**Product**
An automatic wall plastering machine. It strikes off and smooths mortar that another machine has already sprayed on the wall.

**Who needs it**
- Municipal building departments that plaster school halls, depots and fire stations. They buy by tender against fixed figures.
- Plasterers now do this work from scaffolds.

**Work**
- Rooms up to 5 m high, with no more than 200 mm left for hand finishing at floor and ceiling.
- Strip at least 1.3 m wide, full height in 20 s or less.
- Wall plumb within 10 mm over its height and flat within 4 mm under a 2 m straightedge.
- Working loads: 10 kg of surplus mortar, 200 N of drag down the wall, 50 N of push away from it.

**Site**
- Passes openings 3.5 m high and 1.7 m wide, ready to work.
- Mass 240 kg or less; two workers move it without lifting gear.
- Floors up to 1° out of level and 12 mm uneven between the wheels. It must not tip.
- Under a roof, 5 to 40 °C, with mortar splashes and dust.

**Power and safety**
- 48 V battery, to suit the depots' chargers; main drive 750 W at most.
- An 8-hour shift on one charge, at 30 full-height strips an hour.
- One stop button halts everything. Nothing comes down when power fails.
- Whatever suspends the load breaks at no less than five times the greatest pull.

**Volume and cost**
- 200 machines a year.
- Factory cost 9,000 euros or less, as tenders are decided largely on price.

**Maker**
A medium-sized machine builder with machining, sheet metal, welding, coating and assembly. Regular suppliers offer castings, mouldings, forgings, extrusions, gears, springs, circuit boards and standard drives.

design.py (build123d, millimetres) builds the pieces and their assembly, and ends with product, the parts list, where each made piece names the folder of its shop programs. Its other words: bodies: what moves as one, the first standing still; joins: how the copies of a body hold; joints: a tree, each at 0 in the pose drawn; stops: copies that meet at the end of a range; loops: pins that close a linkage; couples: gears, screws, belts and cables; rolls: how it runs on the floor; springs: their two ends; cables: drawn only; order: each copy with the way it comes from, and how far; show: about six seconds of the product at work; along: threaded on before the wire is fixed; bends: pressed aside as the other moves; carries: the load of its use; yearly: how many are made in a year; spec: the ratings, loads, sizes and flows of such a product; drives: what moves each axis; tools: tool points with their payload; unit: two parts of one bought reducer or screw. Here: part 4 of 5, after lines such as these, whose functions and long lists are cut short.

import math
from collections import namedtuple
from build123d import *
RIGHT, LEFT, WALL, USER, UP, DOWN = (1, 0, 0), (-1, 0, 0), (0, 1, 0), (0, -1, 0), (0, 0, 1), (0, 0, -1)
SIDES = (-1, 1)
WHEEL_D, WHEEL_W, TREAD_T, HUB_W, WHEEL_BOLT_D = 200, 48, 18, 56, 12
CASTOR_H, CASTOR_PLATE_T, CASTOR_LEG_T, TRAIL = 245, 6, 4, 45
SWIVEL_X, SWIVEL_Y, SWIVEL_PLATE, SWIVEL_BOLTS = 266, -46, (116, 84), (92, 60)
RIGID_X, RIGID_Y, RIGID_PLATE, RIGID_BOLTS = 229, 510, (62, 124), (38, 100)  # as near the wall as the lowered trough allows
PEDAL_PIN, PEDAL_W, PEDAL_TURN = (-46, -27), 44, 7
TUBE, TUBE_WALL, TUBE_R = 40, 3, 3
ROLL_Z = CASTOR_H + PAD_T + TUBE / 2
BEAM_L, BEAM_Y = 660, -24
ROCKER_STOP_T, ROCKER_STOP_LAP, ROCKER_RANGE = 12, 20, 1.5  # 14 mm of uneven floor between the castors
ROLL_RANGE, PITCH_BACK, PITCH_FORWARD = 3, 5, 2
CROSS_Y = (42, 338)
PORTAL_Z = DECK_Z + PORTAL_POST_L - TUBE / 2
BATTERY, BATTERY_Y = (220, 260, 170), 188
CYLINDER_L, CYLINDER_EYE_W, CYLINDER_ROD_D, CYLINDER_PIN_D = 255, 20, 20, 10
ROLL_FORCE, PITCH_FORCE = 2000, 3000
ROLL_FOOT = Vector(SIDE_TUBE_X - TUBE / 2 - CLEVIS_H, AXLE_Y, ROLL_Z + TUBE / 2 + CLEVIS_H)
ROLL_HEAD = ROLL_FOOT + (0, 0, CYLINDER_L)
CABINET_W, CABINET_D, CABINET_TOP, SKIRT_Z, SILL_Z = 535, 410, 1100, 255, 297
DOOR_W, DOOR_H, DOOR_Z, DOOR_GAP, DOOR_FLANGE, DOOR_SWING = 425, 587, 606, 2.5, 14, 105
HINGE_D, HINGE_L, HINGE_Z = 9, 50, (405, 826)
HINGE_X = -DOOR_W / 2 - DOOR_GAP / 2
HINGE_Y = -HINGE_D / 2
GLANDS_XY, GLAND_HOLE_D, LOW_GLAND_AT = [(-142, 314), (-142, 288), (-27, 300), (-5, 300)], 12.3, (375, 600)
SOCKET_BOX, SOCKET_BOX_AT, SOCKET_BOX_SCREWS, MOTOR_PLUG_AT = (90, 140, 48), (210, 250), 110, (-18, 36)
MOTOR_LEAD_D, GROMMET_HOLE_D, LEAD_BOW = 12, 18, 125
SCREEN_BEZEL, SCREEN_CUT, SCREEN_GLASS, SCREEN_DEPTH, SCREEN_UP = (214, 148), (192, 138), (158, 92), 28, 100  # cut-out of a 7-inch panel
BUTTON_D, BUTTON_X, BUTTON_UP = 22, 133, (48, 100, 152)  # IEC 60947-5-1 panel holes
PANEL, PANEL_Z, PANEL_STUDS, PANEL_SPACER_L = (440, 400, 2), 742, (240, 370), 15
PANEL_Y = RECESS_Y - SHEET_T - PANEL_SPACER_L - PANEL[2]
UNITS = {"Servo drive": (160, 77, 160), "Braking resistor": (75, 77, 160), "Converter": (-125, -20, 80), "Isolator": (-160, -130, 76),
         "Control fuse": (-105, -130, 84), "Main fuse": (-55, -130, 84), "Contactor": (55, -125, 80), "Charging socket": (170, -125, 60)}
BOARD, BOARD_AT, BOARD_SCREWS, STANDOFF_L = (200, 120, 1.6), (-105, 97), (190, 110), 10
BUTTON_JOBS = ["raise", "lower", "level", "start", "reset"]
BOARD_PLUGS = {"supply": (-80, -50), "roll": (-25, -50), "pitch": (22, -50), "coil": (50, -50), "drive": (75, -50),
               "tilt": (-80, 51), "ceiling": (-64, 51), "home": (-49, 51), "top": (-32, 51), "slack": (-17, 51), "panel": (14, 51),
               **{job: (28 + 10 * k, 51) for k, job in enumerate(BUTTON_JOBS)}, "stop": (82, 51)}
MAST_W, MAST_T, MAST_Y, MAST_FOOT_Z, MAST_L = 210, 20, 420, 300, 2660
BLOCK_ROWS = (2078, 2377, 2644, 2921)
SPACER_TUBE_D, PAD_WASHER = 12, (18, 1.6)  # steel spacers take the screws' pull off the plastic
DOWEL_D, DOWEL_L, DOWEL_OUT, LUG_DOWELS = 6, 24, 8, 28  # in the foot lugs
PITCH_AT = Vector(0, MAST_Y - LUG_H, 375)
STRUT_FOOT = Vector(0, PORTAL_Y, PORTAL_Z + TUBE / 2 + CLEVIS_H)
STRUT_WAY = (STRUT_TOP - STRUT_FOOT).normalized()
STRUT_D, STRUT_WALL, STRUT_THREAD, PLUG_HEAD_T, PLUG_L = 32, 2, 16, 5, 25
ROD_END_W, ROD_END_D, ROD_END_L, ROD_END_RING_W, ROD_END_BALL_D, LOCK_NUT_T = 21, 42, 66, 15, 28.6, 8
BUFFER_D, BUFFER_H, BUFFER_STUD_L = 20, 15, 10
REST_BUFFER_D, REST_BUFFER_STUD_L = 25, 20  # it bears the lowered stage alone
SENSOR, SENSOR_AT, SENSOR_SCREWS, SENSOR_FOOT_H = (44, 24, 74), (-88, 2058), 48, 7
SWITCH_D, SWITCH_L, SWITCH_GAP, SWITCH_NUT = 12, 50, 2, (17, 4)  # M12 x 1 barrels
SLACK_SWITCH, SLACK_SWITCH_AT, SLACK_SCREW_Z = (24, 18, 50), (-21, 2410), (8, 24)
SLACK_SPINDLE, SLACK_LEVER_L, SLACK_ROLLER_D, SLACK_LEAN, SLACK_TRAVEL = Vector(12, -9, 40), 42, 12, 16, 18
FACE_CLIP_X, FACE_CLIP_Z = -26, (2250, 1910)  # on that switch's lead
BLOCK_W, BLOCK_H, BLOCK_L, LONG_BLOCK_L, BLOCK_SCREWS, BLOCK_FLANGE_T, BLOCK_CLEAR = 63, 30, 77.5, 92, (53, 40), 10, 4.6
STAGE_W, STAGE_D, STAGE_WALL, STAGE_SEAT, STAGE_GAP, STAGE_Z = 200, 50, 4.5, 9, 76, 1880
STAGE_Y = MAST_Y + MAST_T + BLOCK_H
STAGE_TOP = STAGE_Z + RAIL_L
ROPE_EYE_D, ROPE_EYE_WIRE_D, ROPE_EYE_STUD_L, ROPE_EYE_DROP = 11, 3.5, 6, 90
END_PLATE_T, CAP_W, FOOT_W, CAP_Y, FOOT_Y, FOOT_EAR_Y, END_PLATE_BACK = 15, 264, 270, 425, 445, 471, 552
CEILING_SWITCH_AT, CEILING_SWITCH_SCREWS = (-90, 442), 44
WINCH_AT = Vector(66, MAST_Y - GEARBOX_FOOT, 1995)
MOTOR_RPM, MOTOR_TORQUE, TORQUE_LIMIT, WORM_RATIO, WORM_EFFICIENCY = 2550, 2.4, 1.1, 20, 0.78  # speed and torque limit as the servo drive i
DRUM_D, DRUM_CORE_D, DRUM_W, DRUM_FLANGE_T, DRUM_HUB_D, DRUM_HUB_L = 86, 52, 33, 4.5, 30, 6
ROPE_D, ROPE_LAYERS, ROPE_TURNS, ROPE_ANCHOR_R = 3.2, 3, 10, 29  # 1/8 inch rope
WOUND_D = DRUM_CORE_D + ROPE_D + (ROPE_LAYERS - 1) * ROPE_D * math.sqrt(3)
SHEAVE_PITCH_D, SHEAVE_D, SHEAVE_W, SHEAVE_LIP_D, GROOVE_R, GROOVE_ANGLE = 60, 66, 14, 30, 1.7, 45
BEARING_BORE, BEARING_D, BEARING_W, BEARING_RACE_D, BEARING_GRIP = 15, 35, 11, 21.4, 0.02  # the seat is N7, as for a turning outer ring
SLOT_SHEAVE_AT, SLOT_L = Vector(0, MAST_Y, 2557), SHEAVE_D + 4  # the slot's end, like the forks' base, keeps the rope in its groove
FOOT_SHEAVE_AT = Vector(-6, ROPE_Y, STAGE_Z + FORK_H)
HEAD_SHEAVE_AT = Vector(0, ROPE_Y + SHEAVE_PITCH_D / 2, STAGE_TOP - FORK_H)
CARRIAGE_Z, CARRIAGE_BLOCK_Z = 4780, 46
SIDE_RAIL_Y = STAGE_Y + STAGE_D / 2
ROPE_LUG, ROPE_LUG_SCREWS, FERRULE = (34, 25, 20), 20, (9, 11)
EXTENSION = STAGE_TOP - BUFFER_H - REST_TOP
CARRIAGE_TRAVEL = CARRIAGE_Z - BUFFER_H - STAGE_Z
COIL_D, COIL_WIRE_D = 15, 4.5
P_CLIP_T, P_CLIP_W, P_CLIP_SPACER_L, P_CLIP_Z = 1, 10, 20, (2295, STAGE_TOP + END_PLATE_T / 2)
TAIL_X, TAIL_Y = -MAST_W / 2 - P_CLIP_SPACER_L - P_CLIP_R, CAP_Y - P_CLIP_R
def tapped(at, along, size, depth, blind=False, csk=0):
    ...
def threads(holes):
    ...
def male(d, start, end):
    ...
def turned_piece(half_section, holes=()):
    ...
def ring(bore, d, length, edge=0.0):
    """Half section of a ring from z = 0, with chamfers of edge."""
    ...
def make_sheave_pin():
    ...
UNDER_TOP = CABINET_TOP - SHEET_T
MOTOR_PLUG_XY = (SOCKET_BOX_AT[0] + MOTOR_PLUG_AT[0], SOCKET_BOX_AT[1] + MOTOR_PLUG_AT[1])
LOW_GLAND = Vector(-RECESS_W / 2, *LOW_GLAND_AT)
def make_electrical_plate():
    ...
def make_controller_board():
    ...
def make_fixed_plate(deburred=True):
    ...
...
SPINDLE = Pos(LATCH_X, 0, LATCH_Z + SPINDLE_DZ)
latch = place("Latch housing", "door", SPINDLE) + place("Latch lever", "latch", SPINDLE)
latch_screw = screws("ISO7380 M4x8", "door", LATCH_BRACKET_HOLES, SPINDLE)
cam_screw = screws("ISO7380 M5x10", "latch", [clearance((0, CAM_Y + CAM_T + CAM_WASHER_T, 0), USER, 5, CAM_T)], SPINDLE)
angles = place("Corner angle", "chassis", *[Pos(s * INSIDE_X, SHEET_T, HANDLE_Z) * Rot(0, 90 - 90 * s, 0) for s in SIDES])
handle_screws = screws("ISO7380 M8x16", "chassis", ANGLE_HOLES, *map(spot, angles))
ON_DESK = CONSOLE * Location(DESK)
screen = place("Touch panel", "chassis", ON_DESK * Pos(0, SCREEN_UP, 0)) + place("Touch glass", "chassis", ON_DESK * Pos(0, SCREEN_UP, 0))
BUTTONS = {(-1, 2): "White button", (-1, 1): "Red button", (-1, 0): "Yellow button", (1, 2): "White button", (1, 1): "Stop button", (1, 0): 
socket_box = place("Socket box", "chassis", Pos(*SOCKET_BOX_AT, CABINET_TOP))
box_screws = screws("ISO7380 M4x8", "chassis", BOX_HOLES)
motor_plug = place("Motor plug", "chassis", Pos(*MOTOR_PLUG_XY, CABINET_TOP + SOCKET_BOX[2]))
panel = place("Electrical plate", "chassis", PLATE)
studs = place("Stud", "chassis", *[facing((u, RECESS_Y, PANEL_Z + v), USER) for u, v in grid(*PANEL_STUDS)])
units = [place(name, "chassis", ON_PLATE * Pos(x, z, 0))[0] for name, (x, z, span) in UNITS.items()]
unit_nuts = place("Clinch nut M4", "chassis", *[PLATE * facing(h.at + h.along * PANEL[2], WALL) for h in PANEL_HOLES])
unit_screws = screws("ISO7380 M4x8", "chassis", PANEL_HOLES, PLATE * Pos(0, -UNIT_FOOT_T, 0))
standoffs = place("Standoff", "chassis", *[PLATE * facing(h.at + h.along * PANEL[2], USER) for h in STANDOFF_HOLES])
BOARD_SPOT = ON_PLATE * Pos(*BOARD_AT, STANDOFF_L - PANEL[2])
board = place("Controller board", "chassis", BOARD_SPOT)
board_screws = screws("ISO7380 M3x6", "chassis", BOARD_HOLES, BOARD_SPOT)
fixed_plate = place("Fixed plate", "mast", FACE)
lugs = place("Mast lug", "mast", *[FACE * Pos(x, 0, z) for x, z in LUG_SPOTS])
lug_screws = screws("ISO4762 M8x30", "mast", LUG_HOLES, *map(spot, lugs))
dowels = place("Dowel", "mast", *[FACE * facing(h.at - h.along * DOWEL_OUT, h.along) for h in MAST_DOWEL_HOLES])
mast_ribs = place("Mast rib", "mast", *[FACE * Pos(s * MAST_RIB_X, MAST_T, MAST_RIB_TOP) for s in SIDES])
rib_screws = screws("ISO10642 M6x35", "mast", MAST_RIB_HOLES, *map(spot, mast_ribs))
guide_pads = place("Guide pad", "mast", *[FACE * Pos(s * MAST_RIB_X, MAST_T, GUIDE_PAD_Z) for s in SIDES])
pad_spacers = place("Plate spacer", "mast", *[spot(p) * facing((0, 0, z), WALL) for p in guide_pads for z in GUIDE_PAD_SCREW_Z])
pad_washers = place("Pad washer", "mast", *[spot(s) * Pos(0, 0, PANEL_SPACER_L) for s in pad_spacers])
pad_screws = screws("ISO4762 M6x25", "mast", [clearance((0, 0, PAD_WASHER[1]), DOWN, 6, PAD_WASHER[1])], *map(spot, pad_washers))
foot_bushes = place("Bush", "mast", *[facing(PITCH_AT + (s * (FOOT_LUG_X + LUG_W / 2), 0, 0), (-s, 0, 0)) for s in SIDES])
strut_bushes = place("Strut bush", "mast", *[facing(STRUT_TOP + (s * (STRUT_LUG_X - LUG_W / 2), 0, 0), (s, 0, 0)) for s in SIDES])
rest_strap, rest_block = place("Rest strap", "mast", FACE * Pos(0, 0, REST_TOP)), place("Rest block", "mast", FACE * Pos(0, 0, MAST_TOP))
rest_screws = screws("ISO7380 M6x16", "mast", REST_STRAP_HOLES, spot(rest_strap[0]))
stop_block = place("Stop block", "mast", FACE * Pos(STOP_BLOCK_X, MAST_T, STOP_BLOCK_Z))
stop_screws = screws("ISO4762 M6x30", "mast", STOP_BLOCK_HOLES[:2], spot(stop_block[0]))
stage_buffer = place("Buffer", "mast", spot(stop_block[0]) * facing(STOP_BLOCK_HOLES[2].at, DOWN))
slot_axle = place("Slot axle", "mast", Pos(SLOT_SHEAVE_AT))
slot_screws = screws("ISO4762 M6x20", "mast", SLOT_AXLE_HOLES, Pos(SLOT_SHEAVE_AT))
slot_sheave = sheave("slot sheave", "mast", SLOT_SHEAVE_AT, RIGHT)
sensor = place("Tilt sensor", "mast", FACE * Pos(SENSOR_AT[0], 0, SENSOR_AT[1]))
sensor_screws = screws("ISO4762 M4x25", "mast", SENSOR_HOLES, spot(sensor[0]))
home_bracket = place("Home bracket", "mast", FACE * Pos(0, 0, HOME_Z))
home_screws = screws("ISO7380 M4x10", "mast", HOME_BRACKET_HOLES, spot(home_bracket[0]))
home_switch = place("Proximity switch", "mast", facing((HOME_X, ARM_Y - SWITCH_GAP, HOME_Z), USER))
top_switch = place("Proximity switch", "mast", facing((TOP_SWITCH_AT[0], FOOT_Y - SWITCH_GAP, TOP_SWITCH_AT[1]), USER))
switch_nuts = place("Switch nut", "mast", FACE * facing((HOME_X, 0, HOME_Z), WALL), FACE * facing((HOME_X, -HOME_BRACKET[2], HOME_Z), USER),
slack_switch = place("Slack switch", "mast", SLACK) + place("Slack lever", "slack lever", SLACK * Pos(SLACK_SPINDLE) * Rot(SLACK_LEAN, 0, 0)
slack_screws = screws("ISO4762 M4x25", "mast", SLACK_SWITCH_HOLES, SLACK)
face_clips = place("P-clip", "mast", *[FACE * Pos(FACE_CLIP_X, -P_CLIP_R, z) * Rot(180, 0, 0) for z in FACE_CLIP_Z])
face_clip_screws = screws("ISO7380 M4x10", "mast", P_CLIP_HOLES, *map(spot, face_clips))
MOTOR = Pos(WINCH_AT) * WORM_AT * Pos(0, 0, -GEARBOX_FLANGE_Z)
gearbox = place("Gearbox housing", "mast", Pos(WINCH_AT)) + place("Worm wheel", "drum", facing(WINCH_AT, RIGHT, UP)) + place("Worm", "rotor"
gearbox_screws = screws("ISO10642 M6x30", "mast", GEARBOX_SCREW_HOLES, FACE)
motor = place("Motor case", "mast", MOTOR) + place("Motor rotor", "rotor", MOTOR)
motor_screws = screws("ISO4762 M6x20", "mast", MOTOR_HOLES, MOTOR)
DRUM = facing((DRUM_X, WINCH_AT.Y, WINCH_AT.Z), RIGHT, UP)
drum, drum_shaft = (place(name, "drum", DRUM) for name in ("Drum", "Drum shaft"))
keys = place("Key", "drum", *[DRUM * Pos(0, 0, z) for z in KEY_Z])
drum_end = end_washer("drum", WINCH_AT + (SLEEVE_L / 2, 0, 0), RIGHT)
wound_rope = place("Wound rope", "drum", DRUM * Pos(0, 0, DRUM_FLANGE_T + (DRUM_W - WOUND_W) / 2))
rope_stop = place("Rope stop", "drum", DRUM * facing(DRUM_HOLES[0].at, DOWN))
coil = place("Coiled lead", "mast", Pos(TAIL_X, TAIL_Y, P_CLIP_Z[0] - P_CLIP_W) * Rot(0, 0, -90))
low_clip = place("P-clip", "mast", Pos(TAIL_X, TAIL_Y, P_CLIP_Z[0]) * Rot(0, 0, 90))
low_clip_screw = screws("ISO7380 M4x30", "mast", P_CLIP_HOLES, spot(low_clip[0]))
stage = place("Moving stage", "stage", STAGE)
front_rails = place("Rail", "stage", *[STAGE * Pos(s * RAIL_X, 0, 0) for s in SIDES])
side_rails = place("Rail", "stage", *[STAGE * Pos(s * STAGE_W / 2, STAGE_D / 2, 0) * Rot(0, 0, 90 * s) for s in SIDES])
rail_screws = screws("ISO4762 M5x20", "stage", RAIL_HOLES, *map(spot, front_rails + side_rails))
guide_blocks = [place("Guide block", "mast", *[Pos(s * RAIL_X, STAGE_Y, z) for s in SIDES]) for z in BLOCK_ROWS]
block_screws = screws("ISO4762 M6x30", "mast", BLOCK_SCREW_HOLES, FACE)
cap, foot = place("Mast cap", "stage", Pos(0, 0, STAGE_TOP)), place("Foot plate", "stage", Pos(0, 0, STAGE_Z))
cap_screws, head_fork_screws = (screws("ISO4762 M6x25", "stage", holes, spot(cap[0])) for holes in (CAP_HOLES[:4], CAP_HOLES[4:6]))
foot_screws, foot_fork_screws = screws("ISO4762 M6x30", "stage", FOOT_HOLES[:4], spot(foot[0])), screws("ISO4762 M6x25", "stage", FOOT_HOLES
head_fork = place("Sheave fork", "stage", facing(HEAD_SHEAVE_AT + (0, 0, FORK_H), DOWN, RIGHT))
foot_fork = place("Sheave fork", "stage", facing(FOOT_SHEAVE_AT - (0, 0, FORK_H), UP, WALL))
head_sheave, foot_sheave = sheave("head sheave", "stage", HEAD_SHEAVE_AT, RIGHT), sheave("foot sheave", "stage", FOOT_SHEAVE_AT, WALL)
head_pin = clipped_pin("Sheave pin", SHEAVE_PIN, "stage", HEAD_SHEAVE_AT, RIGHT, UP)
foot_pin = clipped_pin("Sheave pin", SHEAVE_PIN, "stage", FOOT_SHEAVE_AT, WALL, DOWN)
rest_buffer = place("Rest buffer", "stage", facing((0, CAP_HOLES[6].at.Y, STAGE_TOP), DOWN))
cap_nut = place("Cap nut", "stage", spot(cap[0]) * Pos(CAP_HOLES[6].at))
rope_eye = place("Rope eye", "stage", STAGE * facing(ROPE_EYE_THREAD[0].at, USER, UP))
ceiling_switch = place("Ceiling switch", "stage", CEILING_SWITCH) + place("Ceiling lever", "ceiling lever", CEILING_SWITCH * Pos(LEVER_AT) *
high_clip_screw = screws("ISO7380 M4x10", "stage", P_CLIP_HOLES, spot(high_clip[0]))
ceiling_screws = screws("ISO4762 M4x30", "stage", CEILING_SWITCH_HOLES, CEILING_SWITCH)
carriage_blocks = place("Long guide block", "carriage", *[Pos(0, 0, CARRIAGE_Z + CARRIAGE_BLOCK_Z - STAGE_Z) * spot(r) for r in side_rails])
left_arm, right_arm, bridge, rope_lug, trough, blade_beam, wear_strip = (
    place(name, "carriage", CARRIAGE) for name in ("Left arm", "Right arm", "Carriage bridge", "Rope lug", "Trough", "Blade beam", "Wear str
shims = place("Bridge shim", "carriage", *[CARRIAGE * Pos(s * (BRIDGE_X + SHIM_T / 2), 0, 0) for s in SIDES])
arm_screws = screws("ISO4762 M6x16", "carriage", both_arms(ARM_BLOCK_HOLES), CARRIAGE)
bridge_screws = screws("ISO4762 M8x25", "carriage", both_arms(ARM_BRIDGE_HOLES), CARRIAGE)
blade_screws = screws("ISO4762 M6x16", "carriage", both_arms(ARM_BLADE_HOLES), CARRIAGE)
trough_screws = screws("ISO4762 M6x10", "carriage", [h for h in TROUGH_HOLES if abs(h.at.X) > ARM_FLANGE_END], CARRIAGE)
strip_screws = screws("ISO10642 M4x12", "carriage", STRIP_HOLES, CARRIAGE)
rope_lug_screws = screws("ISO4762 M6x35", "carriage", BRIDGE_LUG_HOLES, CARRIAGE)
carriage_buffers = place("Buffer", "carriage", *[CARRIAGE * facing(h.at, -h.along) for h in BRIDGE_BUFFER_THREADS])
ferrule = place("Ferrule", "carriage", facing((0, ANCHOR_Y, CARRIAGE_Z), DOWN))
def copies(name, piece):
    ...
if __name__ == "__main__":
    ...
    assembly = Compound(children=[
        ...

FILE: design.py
        *copies("Motor plug", make_motor_plug()),  # Motor plug
        *copies("Grommet", make_grommet()),  # Grommet
        *copies("Gland", make_gland()),  # Gland
        *copies("Gland nut", make_nut(12, 17, 5)),  # Gland nut
        *copies("Electrical plate", make_electrical_plate()),  # Electrical plate
        *copies("Stud", turned_piece([(0, 0), (3, 0), (3, 30), (0, 30)])),  # Stud
        *copies("Plate spacer", turned_piece(ring(6.4, SPACER_TUBE_D, PANEL_SPACER_L))),  # Plate spacer
        *copies("Locking nut M6", make_locking_nut(6, 10, 5.2, 1.8)),  # Locking nut M6
        *copies("Servo drive", make_unit("Servo drive")),  # Servo drive
        *copies("Braking resistor", make_unit("Braking resistor")),  # Braking resistor
        *copies("Converter", make_unit("Converter")),  # Converter
        *copies("Isolator", make_unit("Isolator")),  # Isolator
        *copies("Control fuse", make_unit("Control fuse")),  # Control fuse
        *copies("Main fuse", make_unit("Main fuse")),  # Main fuse
        *copies("Contactor", make_unit("Contactor")),  # Contactor
        *copies("Charging socket", make_unit("Charging socket")),  # Charging socket
        *copies("Clinch nut M4", make_clinch_nut(4)),  # Clinch nut M4
        *copies("Standoff", turned_piece(ring(3, 4.2, STANDOFF_L))),  # Standoff
        *copies("Controller board", make_controller_board()),  # Controller board
        *copies("Fixed plate", make_fixed_plate()),  # Fixed plate
        *copies("Mast lug", make_mast_lug()),  # Mast lug
        *copies("Dowel", make_dowel()),  # Dowel
        *copies("Mast rib", make_mast_rib()),  # Mast rib
        *copies("Guide pad", make_guide_pad()),  # Guide pad
        *copies("Pad washer", turned_piece(ring(6.4, *PAD_WASHER))),  # Pad washer
        *copies("Strut bush", make_strut_bush()),  # Strut bush
        *copies("Rest strap", make_rest_strap()),  # Rest strap
        *copies("Rest block", make_rest_block()),  # Rest block
        *copies("Stop block", make_stop_block()),  # Stop block
        *copies("Buffer", make_buffer()),  # Buffer
        *copies("Slot axle", make_slot_axle()),  # Slot axle
        *copies("Sheave", make_sheave()),  # Sheave
        *copies("Bearing outer ring", turned_piece(ring(BEARING_RACE_D + 0.1, BEARING_D, BEARING_W))),  # Bearing outer ring
        *copies("Bearing inner ring", turned_piece(ring(BEARING_BORE, BEARING_RACE_D, BEARING_W))),  # Bearing inner ring
        *copies("Sheave spacer", make_sheave_spacer()),  # Sheave spacer
        *copies("Tilt sensor", make_tilt_sensor()),  # Tilt sensor
        *copies("Proximity switch", make_proximity_switch()),  # Proximity switch
        *copies("Switch nut", make_nut(SWITCH_D, *SWITCH_NUT)),  # Switch nut
        *copies("Home bracket", make_home_bracket()),  # Home bracket
        *copies("Slack switch", make_slack_switch()),  # Slack switch
        *copies("Slack lever", make_slack_lever()),  # Slack lever
        *copies("Gearbox housing", make_gearbox_housing()),  # Gearbox housing
        *copies("Worm wheel", make_worm_wheel()),  # Worm wheel
        *copies("Worm", make_worm()),  # Worm
        *copies("Motor case", make_motor_case()),  # Motor case
        *copies("Motor rotor", make_motor_rotor()),  # Motor rotor
        *copies("Drum", make_drum()),  # Drum
        *copies("Drum shaft", make_drum_shaft()),  # Drum shaft
        *copies("Key", make_key()),  # Key
        *copies("Wound rope", make_wound_rope()),  # Wound rope
        *copies("Rope stop", turned_piece(ring(ROPE_D, *FERRULE))),  # Rope stop
        *copies("Coiled lead", make_coiled_lead()),  # Coiled lead
        *copies("P-clip", make_p_clip()),  # P-clip
        *copies("Clip spacer", turned_piece(ring(4.3, 8, P_CLIP_SPACER_L))),  # Clip spacer
        *copies("Moving stage", make_moving_stage()),  # Moving stage
        *copies("Rail", make_rail()),  # Rail
        *copies("Guide block", make_guide_block(BLOCK_L)),  # Guide block
        *copies("Mast cap", make_mast_cap()),  # Mast cap
        *copies("Rest buffer", make_buffer(REST_BUFFER_D, REST_BUFFER_STUD_L)),  # Rest buffer
        *copies("Cap nut", make_cap_nut()),  # Cap nut
        *copies("Rope eye", make_rope_eye()),  # Rope eye
        *copies("Foot plate", make_foot_plate()),  # Foot plate
        *copies("Sheave fork", make_sheave_fork()),  # Sheave fork
        *copies("Sheave pin", make_sheave_pin()),  # Sheave pin
        *copies("Ceiling switch", make_ceiling_switch()),  # Ceiling switch
        *copies("Ceiling lever", make_ceiling_lever()),  # Ceiling lever
        *copies("Long guide block", make_guide_block(LONG_BLOCK_L)),  # Long guide block
        *copies("Left arm", make_left_arm()),  # Left arm
        *copies("Right arm", make_right_arm()),  # Right arm
        *copies("Carriage bridge", make_carriage_bridge()),  # Carriage bridge
        *copies("Rope lug", make_rope_lug()),  # Rope lug
        *copies("Trough", make_trough()),  # Trough
        *copies("Blade beam", make_blade_beam()),  # Blade beam
        *copies("Wear strip", make_wear_strip()),  # Wear strip
        *copies("Bridge shim", make_bridge_shim()),  # Bridge shim
        *copies("Ferrule", turned_piece(ring(ROPE_D, *FERRULE))),  # Ferrule
        *copies("Button screw M3x6", make_screw("ISO7380 M3x6")),  # Button screw M3x6
        *copies("Button screw M4x10", make_screw("ISO7380 M4x10")),  # Button screw M4x10
        *copies("Button screw M4x30", make_screw("ISO7380 M4x30")),  # Button screw M4x30
        *copies("Button screw M4x8", make_screw("ISO7380 M4x8")),  # Button screw M4x8
        *copies("Button screw M5x10", make_screw("ISO7380 M5x10")),  # Button screw M5x10
        *copies("Button screw M6x16", make_screw("ISO7380 M6x16")),  # Button screw M6x16
        *copies("Button screw M8x16", make_screw("ISO7380 M8x16")),  # Button screw M8x16
        *copies("Cap screw M4x25", make_screw("ISO4762 M4x25")),  # Cap screw M4x25
        *copies("Cap screw M4x30", make_screw("ISO4762 M4x30")),  # Cap screw M4x30
        *copies("Cap screw M5x20", make_screw("ISO4762 M5x20")),  # Cap screw M5x20
        *copies("Cap screw M6x10", make_screw("ISO4762 M6x10")),  # Cap screw M6x10
        *copies("Cap screw M6x16", make_screw("ISO4762 M6x16")),  # Cap screw M6x16
        *copies("Cap screw M6x20", make_screw("ISO4762 M6x20")),  # Cap screw M6x20
        *copies("Cap screw M6x25", make_screw("ISO4762 M6x25")),  # Cap screw M6x25
        *copies("Cap screw M6x30", make_screw("ISO4762 M6x30")),  # Cap screw M6x30
        *copies("Cap screw M6x35", make_screw("ISO4762 M6x35")),  # Cap screw M6x35
        *copies("Cap screw M8x25", make_screw("ISO4762 M8x25")),  # Cap screw M8x25
        *copies("Cap screw M8x30", make_screw("ISO4762 M8x30")),  # Cap screw M8x30
        *copies("Countersunk screw M4x12", make_screw("ISO10642 M4x12")),  # Countersunk screw M4x12
        *copies("Countersunk screw M6x30", make_screw("ISO10642 M6x30")),  # Countersunk screw M6x30
        *copies("Countersunk screw M6x35", make_screw("ISO10642 M6x35")),  # Countersunk screw M6x35
        *copies("Hexagon bolt M10x20", make_screw("ISO4017 M10x20")),  # Hexagon bolt M10x20
        *copies("Hexagon bolt M10x70", make_screw("ISO4017 M10x70")),  # Hexagon bolt M10x70
        *copies("Set screw M6x5", make_screw("ISO4026 M6x5")),  # Set screw M6x5
    ])


# ---------------------------------------------------------------- pieces

ORANGE, BLACK, BLADE_GREY, TREAD, ZINC = "#ea5f1a paint", "black paint", "#75716a paint", "#5c3335 plastic", "zinc steel"
S235, S355, C45, DC01, GALVANISED = "mild steel S235", "structural steel S355", "steel C45", "steel DC01", "galvanised steel DX51D"
AL6061, AL6063, BRONZE = "aluminium 6061-T6", "aluminium 6063-T6", "phosphor bronze"


def made(names, material, finish=None):
    return {n: {"folder": n.lower().replace(" ", "_"), "material": material, "finish": finish or material} for n in names.split(", ")}


def bought(name, material, finish, grams, holes=(), **more):
    return {"bought": name, "material": material, "finish": finish, "grams": grams, **({"threads": threads(holes)} if holes else {}), **more}


SWIVEL_CASTOR, RIGID_CASTOR = "swivel castor 200 x 48 with a brake on wheel and swivel, ball bearing, 350 kg", "rigid castor 200 x 48, ball bearing, 350 kg"
PILLOW, GUIDE = "pillow block bearing UCP205", "linear ball guide, rail HGR20 with sealed blocks HGW20"
ROLL_DRIVE = f"linear actuator 24 V 1.5 A, {ROLL_FORCE} N, 100 mm stroke, 3 mm/s, self-locking, anti-backlash nut, Hall encoder, settable end switches, eye end"
PITCH_DRIVE = f"linear actuator 24 V 1.5 A, {PITCH_FORCE} N, 100 mm stroke, 2 mm/s, self-locking, anti-backlash nut, Hall encoder, settable end switches, non-turning rod with M16 end"
WORM_BOX, SERVO = f"worm gearbox RV40 {WORM_RATIO}:1, 39 N m at 1400 rpm, 29 N m at 2800 rpm, feet tapped M6, with a flange for a 90 mm motor", "brushless servo motor 48 V 750 W, 3000 rpm, 2.4 N m, with encoder and 24 V spring brake"
HINGE, LATCH, HANDLE = "weld-on hinge 9 x 50", "flush lever lock 30 x 96", "bow handle 300 with end caps and M8 brass inserts"
TOUCH, CEILING = "7-inch touch panel 24 V 5 W, RS-485, with clamp clips", "roller lever limit switch, normally closed, IP65"
SLACK_SWITCH_UNIT, ROD_END = "compact roller lever limit switch, normally open, IP67", "spherical rod end SA16 with a PTFE liner, male M16"

PIECES = {
    **made("Axle tube, Base rail, Base cross tube, Front beam, Ballast bar, Swivel pad, Rigid pad, Beam boss, Rocker stop, Front hanger, Clevis lug, Side tube, Cross tube, Bolt sleeve, Portal tube, Portal post, Roll post, Mast cheek", S235, BLACK),
    **made("Strut tube, Strut plug, Rest strap", S235, BLACK),
    **made("Roll shaft, Rear stub, Left arm, Right arm", S355, BLACK),
    **made("Cylinder pin, Sheave pin, Strut pin, Pitch pin, Slot axle, Drum shaft, Sheave, Sheave spacer, Strut bush", C45, ZINC),
    **made("Latch cam, Drum, Home bracket", S235, ZINC),
    **made("End washer", S235, "blackened steel"),
    **made("Sheave fork", AL6061, BLACK),
    **made("Bush", BRONZE),
    **made("Cabinet wrap, Cabinet side, Cabinet top, Cabinet back, Step cover, Console hood, Console cheek, Console back, Well front, Well side, Door, Door jamb, Door lintel", DC01, ORANGE),
    **made("Cabinet tab, Corner angle, Top rib", S235, ORANGE),
    **made("Battery tray, Battery strap, Electrical plate", GALVANISED, ZINC),
    **made("Strap pad", "foam", "black rubber"),
    **made("Guide pad", "acetal (POM)", "white plastic"),
    **made("Fixed plate, Mast rib, Mast lug, Rest block, Stop block, Mast cap, Foot plate, Carriage bridge, Rope lug", AL6061),
    **made("Moving stage", AL6063),
    **made("Blade beam", AL6063, BLADE_GREY),
    **made("Trough", "aluminium 5052-H32", BLADE_GREY),
    **made("Wear strip, Bridge shim", "stainless steel 304"),
    **made("Controller board", "FR4", "green plastic"),
    **{name: {"bought": size, "finish": "blackened steel" if size.startswith(("ISO4762", "ISO7380", "ISO4026")) else ZINC} for name, size in SCREWS.items()},
    "Countersunk screw M4x12": {"bought": "ISO10642 M4x12", "material": "stainless steel 304", "finish": "stainless steel 304"},  # they lie in wet mortar
    "Locking nut M10": {"bought": "ISO7040 M10"}, "Locking nut M6": {"bought": "ISO7040 M6"}, "Lock nut M16": {"bought": "ISO4035 M16"},
    "Lock washer M10": bought("wedge-lock washer 10.7 x 21 x 2.5", "steel", ZINC, 5), "Cam washer": bought("large washer 5.3 x 15 x 1.2", "steel", ZINC, 1),
    "Dowel": {"bought": f"ISO2338 {DOWEL_D}x{DOWEL_L}"}, "Pivot shim": bought("shim ring DIN 988 20 x 28 x 2", "steel", "steel", 5),
    "Door gasket": bought("self-adhesive EPDM foam strip 9 x 3", "foam", "black rubber", 6), "Gaiter": bought("conical gaiter for a 32 mm rod, flange 112", "rubber EPDM", "black rubber", 70),
    "Grommet": bought("grommet 12 x 18 x 1.5", "rubber EPDM", "black rubber", 1),
    "Clip 8": {"bought": "DIN6799 8"}, "Clip 12": {"bought": "DIN6799 12"},
    "Clinch nut M4": {"bought": "CLINCH M4"}, "Clinch nut M6": {"bought": "CLINCH M6"}, "Stud": {"bought": "STUD M6x30"}, "Standoff": {"bought": "STANDOFF M3x10"},
    "Bearing outer ring": {"bought": "BEARING 6202"}, "Bearing inner ring": {"bought": "BEARING 6202"},
    "Gland": {"bought": "GLAND M12", "finish": "black plastic"},
    "Gland nut": bought("gland lock nut M12 x 1.5", "PA6", "black plastic", 1, threads=[{"male": False, "d": 12, "pitch": 1.5, "from": [0, 0, 0], "to": [0, 0, 5]}]),
    "Plate spacer": bought("spacer 6.4 x 12 x 15", "steel", ZINC, 9), "Pad washer": bought("large washer 6.4 x 18 x 1.6", "steel", ZINC, 3),
    "Key": bought("parallel key DIN 6885 A 6 x 6 x 40", C45, "steel", 11),
    "Tube cap": bought("tube end cap 40 x 40", "PP", "black plastic", 6),
    "Buffer": bought("rubber buffer 20 x 15 with M6 stud", "rubber NR", "black rubber", 11, threads=male(6, (0, 0, 0), (0, 0, -BUFFER_STUD_L))),
    "Rest buffer": bought("rubber buffer 25 x 15 with M6 x 20 stud", "rubber NR", "black rubber", 19, threads=male(6, (0, 0, 0), (0, 0, -REST_BUFFER_STUD_L))),
    "Cap nut": {"bought": "DIN1587 M6", "finish": "blackened steel"},
    "Rope eye": bought("eye screw M5 x 6", "steel", "blackened steel", 4, threads=male(5, (0, 0, 0), (0, 0, -ROPE_EYE_STUD_L))),
    "Swivel plate": bought(SWIVEL_CASTOR, "steel", BLACK, 650), "Swivel fork": bought(SWIVEL_CASTOR, "steel", BLACK, 800), "Swivel axle": bought(SWIVEL_CASTOR, "steel", ZINC, 100),
    "Brake pedal": bought(SWIVEL_CASTOR, "steel", "dark grey paint", 150),
    "Swivel wheel": bought(SWIVEL_CASTOR, "PP", "#8b8b88 plastic", 650), "Swivel tyre": bought(SWIVEL_CASTOR, "TPU", TREAD, 550),
    "Rigid fork": bought(RIGID_CASTOR, "steel", BLACK, 950), "Rigid axle": bought(RIGID_CASTOR, "steel", ZINC, 100),
    "Rigid wheel": bought(RIGID_CASTOR, "PP", "#8b8b88 plastic", 650), "Rigid tyre": bought(RIGID_CASTOR, "TPU", TREAD, 550),
    "Pillow housing": bought(PILLOW, "cast iron", "dark blue paint", 600), "Pillow insert": bought(PILLOW, "bearing steel 100Cr6", "steel", 200, INSERT_SET_SCREWS),
    "Wrapped bush": bought("wrapped plain bush 25 x 28 x 20, PTFE lined", "steel", ZINC, 19),
    "Roll cylinder": bought(ROLL_DRIVE, AL6063, "dark grey paint", 1300), "Roll rod": bought(ROLL_DRIVE, "stainless steel 304", "chrome", 300),
    "Pitch cylinder": bought(PITCH_DRIVE, AL6063, "dark grey paint", 1400),
    "Pitch rod": bought(PITCH_DRIVE, "stainless steel 304", "chrome", 320, threads=male(STRUT_THREAD, (0, 0, CYLINDER_L), (0, 0, CYLINDER_L + PLUG_L))),
    "Rod end": bought(ROD_END, "steel", ZINC, 170, threads=male(STRUT_THREAD, (0, 0, -24), (0, 0, -ROD_END_L))), "Rod end ball": bought(ROD_END, "bearing steel 100Cr6", "chrome", 45),
    "Rail": bought(GUIDE, "hardened shaft steel", "steel", 6630),
    "Guide block": bought(GUIDE, "bearing steel 100Cr6", "steel", 400, GUIDE_BLOCK_HOLES), "Long guide block": bought(GUIDE, "bearing steel 100Cr6", "blackened steel", 520, GUIDE_BLOCK_HOLES),
    "Gearbox housing": bought(WORM_BOX, "aluminium A380", "aluminium", 1350, GEARBOX_HOLES), "Worm wheel": bought(WORM_BOX, BRONZE, "steel", 650), "Worm": bought(WORM_BOX, "steel", "steel", 300),
    "Motor case": bought(SERVO, AL6063, BLACK, 2900), "Motor rotor": bought(SERVO, "steel", "steel", 1100),
    "Wound rope": bought(f"galvanised wire rope {ROPE_D} mm (1/8 inch), 7 x 19, breaking load 8.9 kN", "steel", ZINC, 225),
    "Ferrule": bought(f"swaged steel rope stop for {ROPE_D} mm", "steel", ZINC, 5), "Rope stop": bought(f"screw-on rope stop for {ROPE_D} mm", "steel", ZINC, 5),
    "Coiled lead": bought("coiled lead 2 x 0.5 mm2, polyurethane, 650 mm closed, extends to 2600 mm", "TPU", "black rubber", 210, flexible=True),
    "P-clip": bought("P-clip 4.5 mm, cable clamp", "PA6", "black plastic", 1), "Clip spacer": bought("spacer 4.3 x 8 x 20", "steel", ZINC, 6),
    "Hinge pin": bought(HINGE, S235, ORANGE, 16), "Hinge knuckle": bought(HINGE, S235, ORANGE, 12),
    "Latch housing": bought(LATCH, "zinc", BLACK, 110, LATCH_HOUSING_THREAD), "Latch lever": bought(LATCH, "zinc", BLACK, 70, LATCH_THREAD),
    "Latch bracket": bought("fixing bracket of the lever lock", "steel", ZINC, 14),
    "Handle": bought(HANDLE, "PA6-GF30", "black plastic", 240, HANDLE_THREADS), "Handle cap": bought(HANDLE, "PA6", "#c4382a plastic", 20),
    "Touch panel": bought(TOUCH, "ABS", "#5d6064 plastic", 520), "Touch glass": bought(TOUCH, "glass", "#e4ebf0 plastic", 80),
    **{f"{colour} button": bought(f"push button 22 mm, {colour.lower()}, 1 NO", "PA6", f"{colour.lower()} plastic", 35, threads=BUTTON_THREAD) for colour in ("White", "Red", "Yellow")},
    "Stop button": bought("emergency stop 22 mm, latching, 2 NC, 48 V 3 A", "PA6", "red plastic", 55, threads=BUTTON_THREAD),
    "Button nut": bought("panel nut M22 x 1", "PA6", "black plastic", 3, [tapped((0, 0, 0), UP, BUTTON_D, 6)]),
    "Socket box": bought("socket box 90 x 140 x 48 with M23 hybrid socket", "ABS", "black plastic", 220, SOCKET_BOX_THREADS),
    "Motor plug": bought("keyed M23 hybrid plug 30 A", "zinc", "blackened steel", 90),
    "Battery": bought("LiFePO4 battery 48 V 35 Ah with BMS protection, thermistor and terminal boots", "ABS", "#22406e plastic", 14500),
    "Servo drive": bought("servo drive 48 V, 25 A, 60 A peak, RS-485, limit inputs, brake release output, brake chopper", AL6063, BLACK, 800),
    "Braking resistor": bought("braking resistor 10 ohm 100 W", AL6063, "aluminium", 250),
    "Converter": bought("DC converter 48 V to 24 V 10 A", AL6063, "aluminium", 480),
    "Isolator": bought("battery isolator switch 48 V 100 A", "PA6-GF30 V0", "red plastic", 180),
    "Main fuse": bought("fuse holder with fuse 58 V 40 A", "PA6-GF30 V0", "black plastic", 60),
    "Control fuse": bought("fuse holder with fuse 58 V 10 A", "PA6-GF30 V0", "black plastic", 60),
    "Contactor": bought("DC contactor 80 A, coil 24 V 6 W", "PA6-GF30 V0", "black plastic", 380),
    "Charging socket": bought("keyed charging socket 50 A", "PC V0", "grey plastic", 50),
    "Tilt sensor": bought("two-axis inclinometer 24 V, 0.01 degree, RS-485, IP67", AL6061, "aluminium", 180),
    "Proximity switch": bought("inductive proximity switch M12 x 1, flush, 4 mm range on all metals, 24 V, PNP, normally closed, IP67", "brass C360", "chrome", 25, threads=male(SWITCH_D, (0, 0, 0), (0, 0, SWITCH_L - 5))),
    "Switch nut": bought("lock nut M12 x 1", "brass C360", "chrome", 4, [tapped((0, 0, 0), UP, SWITCH_D, SWITCH_NUT[1])]),
    "Slack switch": bought(SLACK_SWITCH_UNIT, "zinc", "light grey paint", 90), "Slack lever": bought(SLACK_SWITCH_UNIT, "stainless steel 304", "stainless steel 304", 20),
    "Ceiling switch": bought(CEILING, "zinc", "light grey paint", 120), "Ceiling lever": bought(CEILING, "stainless steel 304", "stainless steel 304", 25),
}


# ---------------------------------------------------------------- joins, joints and drives

def joined(how, some, others):
    return [[a, b, how] for a in some for b in others]


def paired(how, some, others):
    return [[a, b, how] for a, b in zip(some, others)]

# Frame and strut are MIG welded, roll shaft and rear stub in a jig that holds them in line. The cabinet's seams are TIG welded and ground;
# jambs, lintel and corner angles are spot welded, and their seams sealed.
# Screws in mast, winch, carriage and shaft ends, and the pitch rod's thread, go in with thread-locking fluid.
JOINS = [
    *joined("weld", axle, rigid_pads + rear_stub + base_rails + axle_lugs), *joined("weld", base_cross, base_rails + roll_shaft),
    *joined("weld", beam, boss + ballast + swivel_pads + rocker_stops), *joined("press", boss, beam_bushes), *joined("press", beam, tube_caps),
    *joined("press", hanger, hanger_bush),
    *joined("weld", side_tubes, cross_tubes), *paired("weld", side_tubes, portal_posts), *joined("weld", portal_tube, portal_posts + portal_lugs),
    *joined("weld", roll_post, side_tubes[1:] + post_lugs), *joined("weld", cross_tubes[1:], cheeks), *joined("press", tray, clinch_nuts), *joined("glue", strap, strap_pad),
    *joined("weld", cross_tubes[:1], bolt_sleeves[:2]), *joined("weld", cross_tubes[1:], bolt_sleeves[2:]), *joined("weld", strut_tube, strut_plugs),
    *joined("weld", wrap, left_side + top + step_covers[1:] + tabs[2:] + angles + jambs + lintel + [h[0] for h in hinges]),
    *joined("weld", left_side, top + step_covers[:1] + tabs[:2] + angles[:1]),
    *joined("weld", top_ribs, wrap + top + back), *joined("weld", back, top + step_covers), *joined("weld", top, hood + hood_cheeks + hood_backs), *joined("weld", hood, hood_cheeks + hood_backs), *paired("weld", hood_cheeks, hood_backs),
    *joined("weld", well_sides, top + hood + well_front), *joined("weld", well_front, top + hood), *paired("weld", well_sides, hood_backs),
    *joined("weld", door, [h[1] for h in hinges]), *joined("glue", jambs + lintel, gasket), *joined("glue", top, gaiter), *joined("glue", screen[:1], screen[1:]),
    *joined("clamp", hood, screen[:1]),
    *joined("clamp", low_clip, coil),
    *joined("press", fixed_plate, dowels), *joined("press", back, studs), *joined("press", panel, standoffs + unit_nuts),
    *joined("press", socket_box, motor_plug),  # the plug is held by its coupling ring
    *paired("press", lugs, foot_bushes + strut_bushes), *joined("linked", drum, wound_rope),
    *[[s["sheave"][0], s["rings"][0], "press"] for s in (slot_sheave, head_sheave, foot_sheave)],
]


def joint(name, kind, on, moves, at, axis, limits=None, **more):
    return {"name": name, "type": kind, "on": on, "moves": moves, "at": list(at), "axis": list(axis), **({"range": list(limits)} if limits else {}), **more}


JOINTS = [
    joint("body roll", "hinge", "axle", "chassis", (0, CROSS_Y[1], ROLL_Z), WALL, (-ROLL_RANGE, ROLL_RANGE)),
    # The cylinder's end switches are set a quarter of a degree inside the cheeks' stops.
    joint("pitch", "hinge", "chassis", "mast", PITCH_AT, LEFT, (-PITCH_BACK, PITCH_FORWARD)),
    joint("extension", "slide", "mast", "stage", (0, STAGE_Y, BLOCK_ROWS[1]), UP, (-EXTENSION, 0), holds_by=motor),
    joint("carriage", "slide", "stage", "carriage", (0, SIDE_RAIL_Y, CARRIAGE_Z + CARRIAGE_BLOCK_Z), UP, (-CARRIAGE_TRAVEL, 0)),
    joint("drum", "hinge", "mast", "drum", WINCH_AT, LEFT),
    joint("rotor", "hinge", "mast", "rotor", MOTOR.position, UP),
    joint("slot sheave", "hinge", "mast", "slot sheave", SLOT_SHEAVE_AT, RIGHT),
    joint("foot sheave", "hinge", "stage", "foot sheave", FOOT_SHEAVE_AT, WALL),
    joint("head sheave", "hinge", "stage", "head sheave", HEAD_SHEAVE_AT, RIGHT),
    joint("roll cylinder swing", "hinge", "chassis", "roll case", ROLL_HEAD, WALL),
    joint("roll stroke", "slide", "roll case", "roll rod", ROLL_HEAD - (0, 0, 150), DOWN),
    joint("pitch cylinder swing", "hinge", "chassis", "pitch case", STRUT_FOOT, LEFT),
    joint("pitch stroke", "slide", "pitch case", "strut", STRUT_FOOT + STRUT_WAY * 150, STRUT_WAY),
    # The floor sets the rocker.
    joint("rocker", "hinge", "axle", "beam", (0, BEAM_Y, ROLL_Z), WALL, (-ROCKER_RANGE, ROCKER_RANGE), holds_by="load"),
    # Each switch's own spring returns its lever, and the latch's own detent holds its lever
    joint("ceiling lever", "hinge", "stage", "ceiling lever", spot(ceiling_switch[1]).position, WALL, (0, LEVER_TRAVEL), holds_by=ceiling_switch),
    joint("slack lever", "hinge", "mast", "slack lever", spot(slack_switch[1]).position, RIGHT, (0, SLACK_TRAVEL), holds_by=slack_switch),
    joint("latch", "hinge", "door", "latch", SPINDLE.position, WALL, (0, 90), holds_by=latch),
    joint("door", "hinge", "chassis", "door", (HINGE_X, HINGE_Y, HINGE_Z[0]), DOWN, (0, DOOR_SWING), after={"latch": 90}, holds_by="hand"),
]
for s, side, castor in zip(SIDES, ("left", "right"), swivel_castors):
    JOINTS += [joint(f"{side} swivel", "hinge", "beam", f"{side} fork", (s * SWIVEL_X, SWIVEL_Y, CASTOR_H - 19), UP),
               joint(f"{side} brake", "hinge", f"{side} fork", f"{side} pedal", spot(castor[3]).position, RIGHT, (0, PEDAL_TURN), holds_by=[castor[1], castor[3]]),
               joint(f"front {side} wheel", "hinge", f"{side} fork", f"front {side} wheel", spot(castor[5]).position, LEFT),
               joint(f"rear {side} wheel", "hinge", "axle", f"rear {side} wheel", (s * RIGID_X, RIGID_Y, WHEEL_D / 2), LEFT)]

DRUM_TORQUE = MOTOR_TORQUE * WORM_RATIO * WORM_EFFICIENCY
ROPE_PULL = round(DRUM_TORQUE / (WOUND_D / 2000))
ROPE_SPEED = round(MOTOR_RPM / WORM_RATIO / 60 * math.pi * (DRUM_CORE_D + ROPE_D + WOUND_D) / 2)
PITCH_LEVER = (STRUT_FOOT - PITCH_AT).cross(STRUT_WAY).length / 1000
ROLL_LEVER = ROLL_FOOT.X / 1000
# One rope lifts both slides. The lighter carriage rises first and meets the cap; then the stage follows. Both come down by their weight,
# and the motor's brake holds both. The pull is that of the rope's outer layer, the speed that of the middle one. The torque limit keeps the pull under a fifth of the rope's breaking load, on the inner layer too.
# With payload and drag the carriage asks 14 N m of the worm box, and the stage 32 N m, for which the motor slows to 1200 rpm.
DRIVES = [
    {"joint": "body roll", "by": roll_cylinder, "rated": round(ROLL_FORCE * ROLL_LEVER), "peak": round(1.2 * ROLL_FORCE * ROLL_LEVER), "speed": 0.5, "brake": True},
    {"joint": "pitch", "by": pitch_cylinder, "rated": round(PITCH_FORCE * PITCH_LEVER), "peak": round(1.2 * PITCH_FORCE * PITCH_LEVER), "speed": 0.3, "brake": True},
    {"joint": "carriage", "by": motor, "rated": ROPE_PULL, "peak": round(TORQUE_LIMIT * ROPE_PULL), "speed": ROPE_SPEED, "brake": True},
]


# ---------------------------------------------------------------- rope and wiring

def cable(d, through, finish="black rubber"):
    return {"d": d, "finish": finish, "through": [[body, list(Vector(at)), list(Vector(way).normalized())] for body, at, way in through]}


def laid(d, corners, first="chassis"):
    """Straight runs in the cabinet, with bends of four diameters; it may start on another body."""
    p = [Vector(c) for c in corners]
    p = p[:1] + [b for a, b in zip(p, p[1:]) if (b - a).length > 1e-6]
    through = [(first, p[0], p[1] - p[0])]
    for before, corner, after in zip(p, p[1:], p[2:]):
        a, b = (corner - before).normalized(), (after - corner).normalized()
        reach = 4 * d * math.tan(math.radians(a.get_angle(b)) / 2)
        through += [(first if corner is p[1] else "chassis", corner - a * reach, a), (first if corner is p[1] else "chassis", corner + b * reach, b)]
    return through + [("chassis", p[-1], p[-1] - p[-2])]


def terminal(unit, name):
    (x, z, _), (u, v) = UNITS[unit], TERMINALS[unit][name]
    return Vector(x + u, PANEL_Y - UNIT_SIZES[unit][2] - TERMINAL_H, PANEL_Z + z + v)


def plug(name):
    return (BOARD_SPOT * Pos(*BOARD_PLUGS[name], BOARD[2] + 1)).position


def ahead(p, y):
    return Vector(p.X, y, p.Z)


def link(d, start, end, y, finish="black rubber"):
    """A loop between two terminals on the electrical plate, which stands out as far as y."""
    return cable(d, laid(d, [start, ahead(start, y), ahead(end, y), end]), finish)


def rising(d, start, y, end, finish="black rubber"):
    """Up from a pole of the battery, then under the portal to a terminal."""
    z = min(end.Z, PORTAL_Z - TUBE)
    return cable(d, laid(d, [start, (start.X, start.Y, z), (end.X, y, z), ahead(end, y), end]), finish)


def console_lead(d, x, up, depth, end, z):
    rear, bend = ((ON_DESK * Pos(x, up, -back)).position for back in (depth, depth + 4 * d + 4))
    return cable(d, laid(d, [rear, bend, (x, bend.Y, z), *([(end.X, 100, z)] if x > 0 else []), (end.X, 255, z), ahead(end, 255), end]))


def mast_lead(d, on_mast, gland, end, bow=LEAD_BOW):
    """Hangs in a bow from the mast to a gland in the cabinet's top, with slack for the whole pitch."""
    x, y = GLANDS_XY[gland]
    last, mouth = Vector(on_mast[-1][0]), Vector(x, y, CABINET_TOP + 40)
    belly = ("mast", (last + mouth) / 2 + (bow / 10, -bow, 0), mouth - last)
    inside = [mouth, (x, y, CABINET_TOP - 30), (end.X, 264 - 8 * gland, CABINET_TOP - 66), ahead(end, 264 - 8 * gland), end]
    return cable(d, [*[("mast", *p) for p in on_mast], belly, *laid(d, inside)])


def arch(a, b):
    return [(a, UP), ((a + b) / 2 + (0, 0, (b - a).length / 2), b - a), (b, DOWN)]


def around(body, centre, a, b):
    """Half a turn on a sheave, from the side a over the side b."""
    r, a, b = SHEAVE_PITCH_D / 2, Vector(a), Vector(b)
    return [(body, centre + (a * math.cos(t) + b * math.sin(t)) * r, b * math.cos(t) - a * math.sin(t)) for t in (k * math.pi / 4 for k in range(5))]


ROPE_OFF = Vector(0, WINCH_AT.Y + WOUND_D / 2 + ROPE_D / 2, WINCH_AT.Z)
ROPE = [("drum", ROPE_OFF, UP), ("mast", ROPE_OFF + (0, -2, 90), (0, -0.02, 1)), *around("mast", SLOT_SHEAVE_AT, USER, UP), *around("stage", FOOT_SHEAVE_AT, RIGHT, DOWN),
        *around("stage", HEAD_SHEAVE_AT, USER, UP), ("carriage", (0, ANCHOR_Y, CARRIAGE_Z + ROPE_LUG[2]), DOWN), ("carriage", (0, ANCHOR_Y, CARRIAGE_Z - FERRULE[1]), DOWN)]
ROPE_ANCHOR = [("drum", (DRUM * Pos(0, -ROPE_ANCHOR_R, z)).position, RIGHT) for z in (-FERRULE[1], DRUM_FLANGE_T)]
MOTOR_LEAD = [("mast", (MOTOR * Pos(MOTOR_LEAD_AT)).position, (-0.5, 0.2, -1)), ("mast", (-6, 340, 1620), (-0.1, 0.15, -1)),
              ("chassis", (156, 310, 1262), (0.75, -0.45, -0.7)), ("chassis", (*MOTOR_PLUG_XY, CABINET_TOP + SOCKET_BOX[2] + 38), DOWN)]
DRIVE_TOP = Vector(*MOTOR_PLUG_XY, PANEL_Z + UNITS["Servo drive"][1] + UNIT_SIZES["Servo drive"][1] / 2)
POLES = [Vector(s * BATTERY_POLES[0], BATTERY_Y + BATTERY_POLES[1], TRAY_Z + BATTERY[2] + 10) for s in SIDES]
HOME_LEAD, TOP_LEAD = ((spot(s) * Pos(0, 0, SWITCH_L)).position for s in home_switch + top_switch)
SLACK_LEAD = [((FACE_CLIP_X, MAST_Y - SLACK_SWITCH[1] / 2, SLACK_SWITCH_AT[1]), DOWN), *[(spot(c).position + (0, 0, s * P_CLIP_W), DOWN) for c in face_clips for s in SIDES[::-1]]]
SENSOR_LEAD = Vector(SENSOR_AT[0] - SENSOR[0] / 2 - 16, MAST_Y - (SENSOR[1] + SENSOR_FOOT_H) / 2, SENSOR_AT[1] + 12 - SENSOR[2] / 2)
CEILING_LEAD = Vector(CEILING_SWITCH_AT[0] - 12, CEILING_SWITCH_AT[1], STAGE_TOP + END_PLATE_T + 25)
ROLL_LEAD = (ROLL_CYLINDER * Pos(40, 0, 146)).position
BOW, RED = (0.02, -0.22, -1), "red rubber"

# Supply rails
#   48 V, 40 A  battery -> main fuse -> isolator -> contactor -> servo drive, 10 mm2; minus straight back. The charging socket lies behind that fuse, 6 mm2.
#   48 V, 6 A   isolator -> control fuse of 10 A -> converter, 2.5 mm2
#   24 V, 10 A  converter -> controller board, 2 x 1.5 mm2
#   24 V, 7 A   the same behind two force-guided stop relays in series, for both cylinders, the contactor's coil and the brake
#   5 V, 0.3 A  step-down converter on the board, for its logic and the cylinders' Hall encoders
#   Each thin lead has a socket of its own on the board, which is varnished, and lies behind a resettable fuse of 0.2 to 1.1 A.
# Consumers
#   lift motor, 20 A, 22 A peak   servo drive; hybrid lead 3 x 2.5 mm2 with pairs for brake and encoder, by the M23 plug
#   motor brake, 0.5 A            two low-side switches in series, one worked by the processor and one by the drive's release output, so that a
#                                 drive that trips sets it; passed on by the drive's control lead, 8 x 0.34 mm2; on when without current
#   braking resistor              the drive's chopper, 2 x 1.5 mm2
#   two cylinders, 1.5 A each     one DRV8871 bridge each, which limits a stall to 1.8 A; 2 x 0.75 + 4 x 0.25 mm2 with the Hall encoder
#   contactor coil, 0.25 A        low-side switch on the board
#   inclinometer, touch panel     24 V and RS-485, 4 cores each; the servo drive hangs on the same bus
#   top and ceiling switch        normally closed, and wired in series to the drive's upper limit input; the ceiling switch by the coiled lead
#   slack switch                  held closed by the taut rope, and wired to the drive's lower limit input: it stops the drum when the blade
#                                 hangs up, or has landed on its buffers. The processor reads all three too
#   home switch                   24 V input; the carriage passes it on every stroke, and so sets the motor's encoder
#   five buttons                  inputs
#   stop button                   each of its contacts opens one relay: the contactor and the brake drop, and the bridges lose their supply.
#                                 The processor reads both contacts, and starts again only if both relays have dropped
CABLES = [
    cable(ROPE_D, ROPE, ZINC), cable(ROPE_D, ROPE_ANCHOR, ZINC),
    rising(7, POLES[0], 235, terminal("Main fuse", "in"), RED), rising(7, POLES[1], 222, terminal("Servo drive", "minus")),
    link(7, terminal("Main fuse", "out"), terminal("Isolator", "in"), 232, RED), link(7, terminal("Isolator", "out"), terminal("Contactor", "in"), 215, RED),
    link(7, terminal("Contactor", "out"), terminal("Servo drive", "plus"), 222, RED),
    link(4, terminal("Isolator", "out"), terminal("Control fuse", "in"), 250, RED), link(4, terminal("Control fuse", "out"), terminal("Converter", "plus"), 250, RED),
    link(4, terminal("Converter", "minus"), terminal("Servo drive", "minus"), 246),
    link(5, terminal("Main fuse", "out"), terminal("Charging socket", "plus"), 230, RED), rising(5, POLES[1], 250, terminal("Charging socket", "minus")),
    link(6, terminal("Servo drive", "chopper"), terminal("Braking resistor", "lead"), 238), link(5, terminal("Converter", "out"), plug("supply"), 250),
    link(6, plug("drive"), terminal("Servo drive", "control"), 240), link(4, plug("coil"), terminal("Contactor", "coil"), 232),
    cable(6, laid(6, [ROLL_LEAD, ROLL_LEAD - (0, 0, 40), (ROLL_LEAD.X, 195, ROLL_LEAD.Z - 40), (ROLL_LEAD.X, 195, 700), ahead(plug("roll"), 205), plug("roll")], "roll case")),
    cable(6, laid(6, [(PITCH_CYLINDER * Pos(40, 0, z)).position for z in (146, 200)] + [(40, 250, 950), ahead(plug("pitch"), 250), plug("pitch")], "pitch case")),
    console_lead(5, -85, SCREEN_UP, SCREEN_DEPTH, plug("panel"), 1050),
    *[console_lead(3, s * BUTTON_X, BUTTON_UP[k], 34, plug(job), 1066 + 4 * k) for (s, k), job in zip(BUTTONS, [*BUTTON_JOBS[:4], "stop", BUTTON_JOBS[4]])],
    cable(MOTOR_LEAD_D, MOTOR_LEAD), cable(MOTOR_LEAD_D, [("chassis", (*MOTOR_PLUG_XY, z), DOWN) for z in (CABINET_TOP + SOCKET_BOX[2] - 12, UNDER_TOP - 8)] + [("chassis", DRIVE_TOP, DOWN)]),
    cable(COIL_WIRE_D, [("stage", (TAIL_X, TAIL_Y, P_CLIP_Z[1] + P_CLIP_W), UP), *[("stage", *p) for p in arch(Vector(TAIL_X, TAIL_Y, CEILING_LEAD.Z), CEILING_LEAD)]]),
    mast_lead(COIL_WIRE_D, [((TAIL_X, TAIL_Y, P_CLIP_Z[0] - P_CLIP_W), DOWN), ((-150, 408, 2002), BOW)], 1, plug("ceiling")),
    mast_lead(5, [(SENSOR_LEAD, LEFT), (SENSOR_LEAD + (-22, -4, -26), BOW)], 0, plug("tilt")),
    mast_lead(4, [(TOP_LEAD, USER), (TOP_LEAD + (-3, -30, -40), BOW)], 2, plug("top"), LEAD_BOW / 2),
    mast_lead(COIL_WIRE_D, [*SLACK_LEAD, ((FACE_CLIP_X, 400, 1800), BOW)], 3, plug("slack"), LEAD_BOW / 2),
    cable(4, [("mast", HOME_LEAD, USER), ("mast", HOME_LEAD + (25, -35, 4), (1, -0.1, 0.2)), ("mast", HOME_LEAD + (52, -33, 32), UP),
              *laid(4, [LOW_GLAND + (40, 0, 0), LOW_GLAND + (-85, 0, 0), (-235, 280, 630), (-235, 280, 920), ahead(plug("home"), 270), plug("home")])]),
]


# ---------------------------------------------------------------- order of assembly

def put(some, way=None, travel=100, **more):
    return {"put": some, **({"from": list(way), "travel": travel} if way is not None else {}), **more}


def each(some, way, travel=100):
    return [put([name], way, travel) for name in some]


def own_way(some, travel=60, sign=1):
    """Screws, nuts and bushes go in along their own axis; those that share it go in one step."""
    ways = {}
    for name in some:
        ways.setdefault(tuple(round(sign * v, 4) + 0.0 for v in Plane(spot(name)).z_dir), []).append(name)
    return [put(names, way, travel) for way, names in ways.items()]


def group(name, steps, *how, **more):
    return [{"group": name, "steps": steps}, put([f"@{name}"], *how, **more)]


def pinned(pin, travel):
    return [*own_way(pin[0], travel, -1), put(pin[1], -Plane(spot(pin[1][0])).x_dir, 40)]


def washered(washer, screw):
    return own_way(washer) + own_way(screw)


def sheave_steps(s):
    way = Plane(spot(s["sheave"][0])).z_dir
    return [put(s["sheave"]), put(s["rings"], way, 30)]


def fork_steps(name, fork, s, pin):
    way = Plane(spot(fork[0])).z_dir
    return [put(fork), *group(name, sheave_steps(s) + own_way(s["spacers"]), way, 80), *pinned(pin, 60)]


def lug_steps(k, way):
    return group(f"lug {k + 1}", [put([lugs[k]]), *own_way([(foot_bushes + strut_bushes)[k]], 40, -1)], way)


UNDERCARRIAGE = [
    put(axle), put(rigid_pads, DOWN), put(rear_stub, WALL), put(base_rails, USER), put(base_cross, UP), put(roll_shaft, USER, 170), put(axle_lugs, UP),
    *[put(c, DOWN, 60) for c in rigid_castors], *own_way(rigid_washers, 25), *own_way(rigid_bolts, 25),
    put(pillow, path=[[0, -60, 0], [0, 0, 200]]), *own_way(pillow_set_screws), *group("hanger", [put(hanger), put(hanger_bush, USER, 30)], USER, 120),
    *group("front beam", [put(beam), put(boss, USER), put(ballast, USER), put(swivel_pads, DOWN), put(rocker_stops, WALL), *own_way(beam_bushes, 40, -1), *own_way(tube_caps),
                          *[put(c, DOWN, 60) for c in swivel_castors], *own_way(swivel_washers, 25), *own_way(swivel_bolts, 25)], USER, 150),
    *washered(nose_washer, nose_screw),
]
CHASSIS = [
    *group("chassis", [put(cross_tubes), put(bolt_sleeves, UP), put(side_tubes, UP), put(portal_posts + roll_post, UP), put(portal_tube, UP), put(portal_lugs, UP), put(post_lugs, LEFT), put(cheeks, WALL)], UP, 150),
    *group("tray", [put(tray), *own_way(clinch_nuts, 20)], path=[[0, 0, 70], [0, -400, 0]]), *own_way(pillow_bolts, 90), *own_way(pillow_nuts, 40),
    put(roll_cylinder, path=[[-50, 0, 0], [0, 0, 500]]), *pinned(roll_foot_pin, 60), *pinned(roll_head_pin, 60),
    put(pitch_cylinder, STRUT_WAY), *pinned(strut_foot_pin, 60),
    put(battery, path=[[0, 0, 15], [0, -330, 0]]), *group("strap", [put(strap), put(strap_pad, DOWN, 200)], path=[[0, 0, 15], [0, -260, 0]]), *own_way(strap_screws),
]

MOVING_STAGE = [
    put(stage), put(front_rails, USER), put(side_rails[:1], LEFT), put(side_rails[1:], RIGHT), *own_way(rail_screws, 40), *own_way(rope_eye),
    *[put(row, DOWN, z - STAGE_Z + BLOCK_L) for row, z in zip(guide_blocks[::-1], BLOCK_ROWS[::-1])], put(carriage_blocks, UP, 150),
    *group("foot", [*fork_steps("foot sheave", foot_fork, foot_sheave, foot_pin), put(foot, DOWN), *own_way(foot_fork_screws)], DOWN, 120), *own_way(foot_screws),
    *group("head", [*fork_steps("head sheave", head_fork, head_sheave, head_pin), put(cap, UP), *own_way(head_fork_screws), *own_way(rest_buffer), *own_way(cap_nut),
                    put(ceiling_switch, UP), *own_way(ceiling_screws)], UP, 120), *own_way(cap_screws),
    *group("bridge", [put(bridge), put(rope_lug, USER), *own_way(rope_lug_screws), *own_way(carriage_buffers)], WALL),
    put(shims[:1], LEFT), put(shims[1:], RIGHT), put(left_arm, LEFT), put(right_arm, RIGHT), *own_way(arm_screws + bridge_screws),
]
FIXED_STAGE = [
    put(fixed_plate), put(dowels, USER, 40), *lug_steps(0, USER), *lug_steps(1, USER), *own_way(lug_screws[:4]),
    put(stop_block, WALL), *own_way(stop_screws), *own_way(stage_buffer, 30),
    *group("slot sheave", [*sheave_steps(slot_sheave), put(slot_axle, RIGHT), *own_way(slot_sheave["spacers"])], USER), *own_way(slot_screws),
    put(rest_strap, USER), put(rest_block, WALL), *own_way(rest_screws),
    *group("winch", [put(gearbox), *group("drum", [put(drum_shaft), put(keys, UP, 30), put(drum, RIGHT, 160)], LEFT, 160), *washered(*drum_end),
                     put(wound_rope, in_place="wound"), put(rope_stop, LEFT)], USER), *own_way(gearbox_screws),
    put(mast_ribs + guide_pads, WALL), *own_way(pad_spacers), *own_way(pad_washers), *own_way(rib_screws + pad_screws),
]
MAST = [
    *MOVING_STAGE, *group("fixed stage", FIXED_STAGE, USER, 150), *own_way(block_screws),
    put(sensor, USER), *own_way(sensor_screws), put(slack_switch, USER), *own_way(slack_screws), put(face_clips, USER), *own_way(face_clip_screws),
    *group("home switch", [put(home_bracket), put(home_switch, WALL), *own_way(switch_nuts[:2])], USER), *own_way(home_screws),
    put(top_switch, USER), *own_way(switch_nuts[2:]), put(ferrule, DOWN, 40),
]
ELECTRICS = [put(panel), *own_way(standoffs, 30, -1), *own_way(unit_nuts, 20), put(units + board, USER), *own_way(unit_screws + board_screws, 70)]
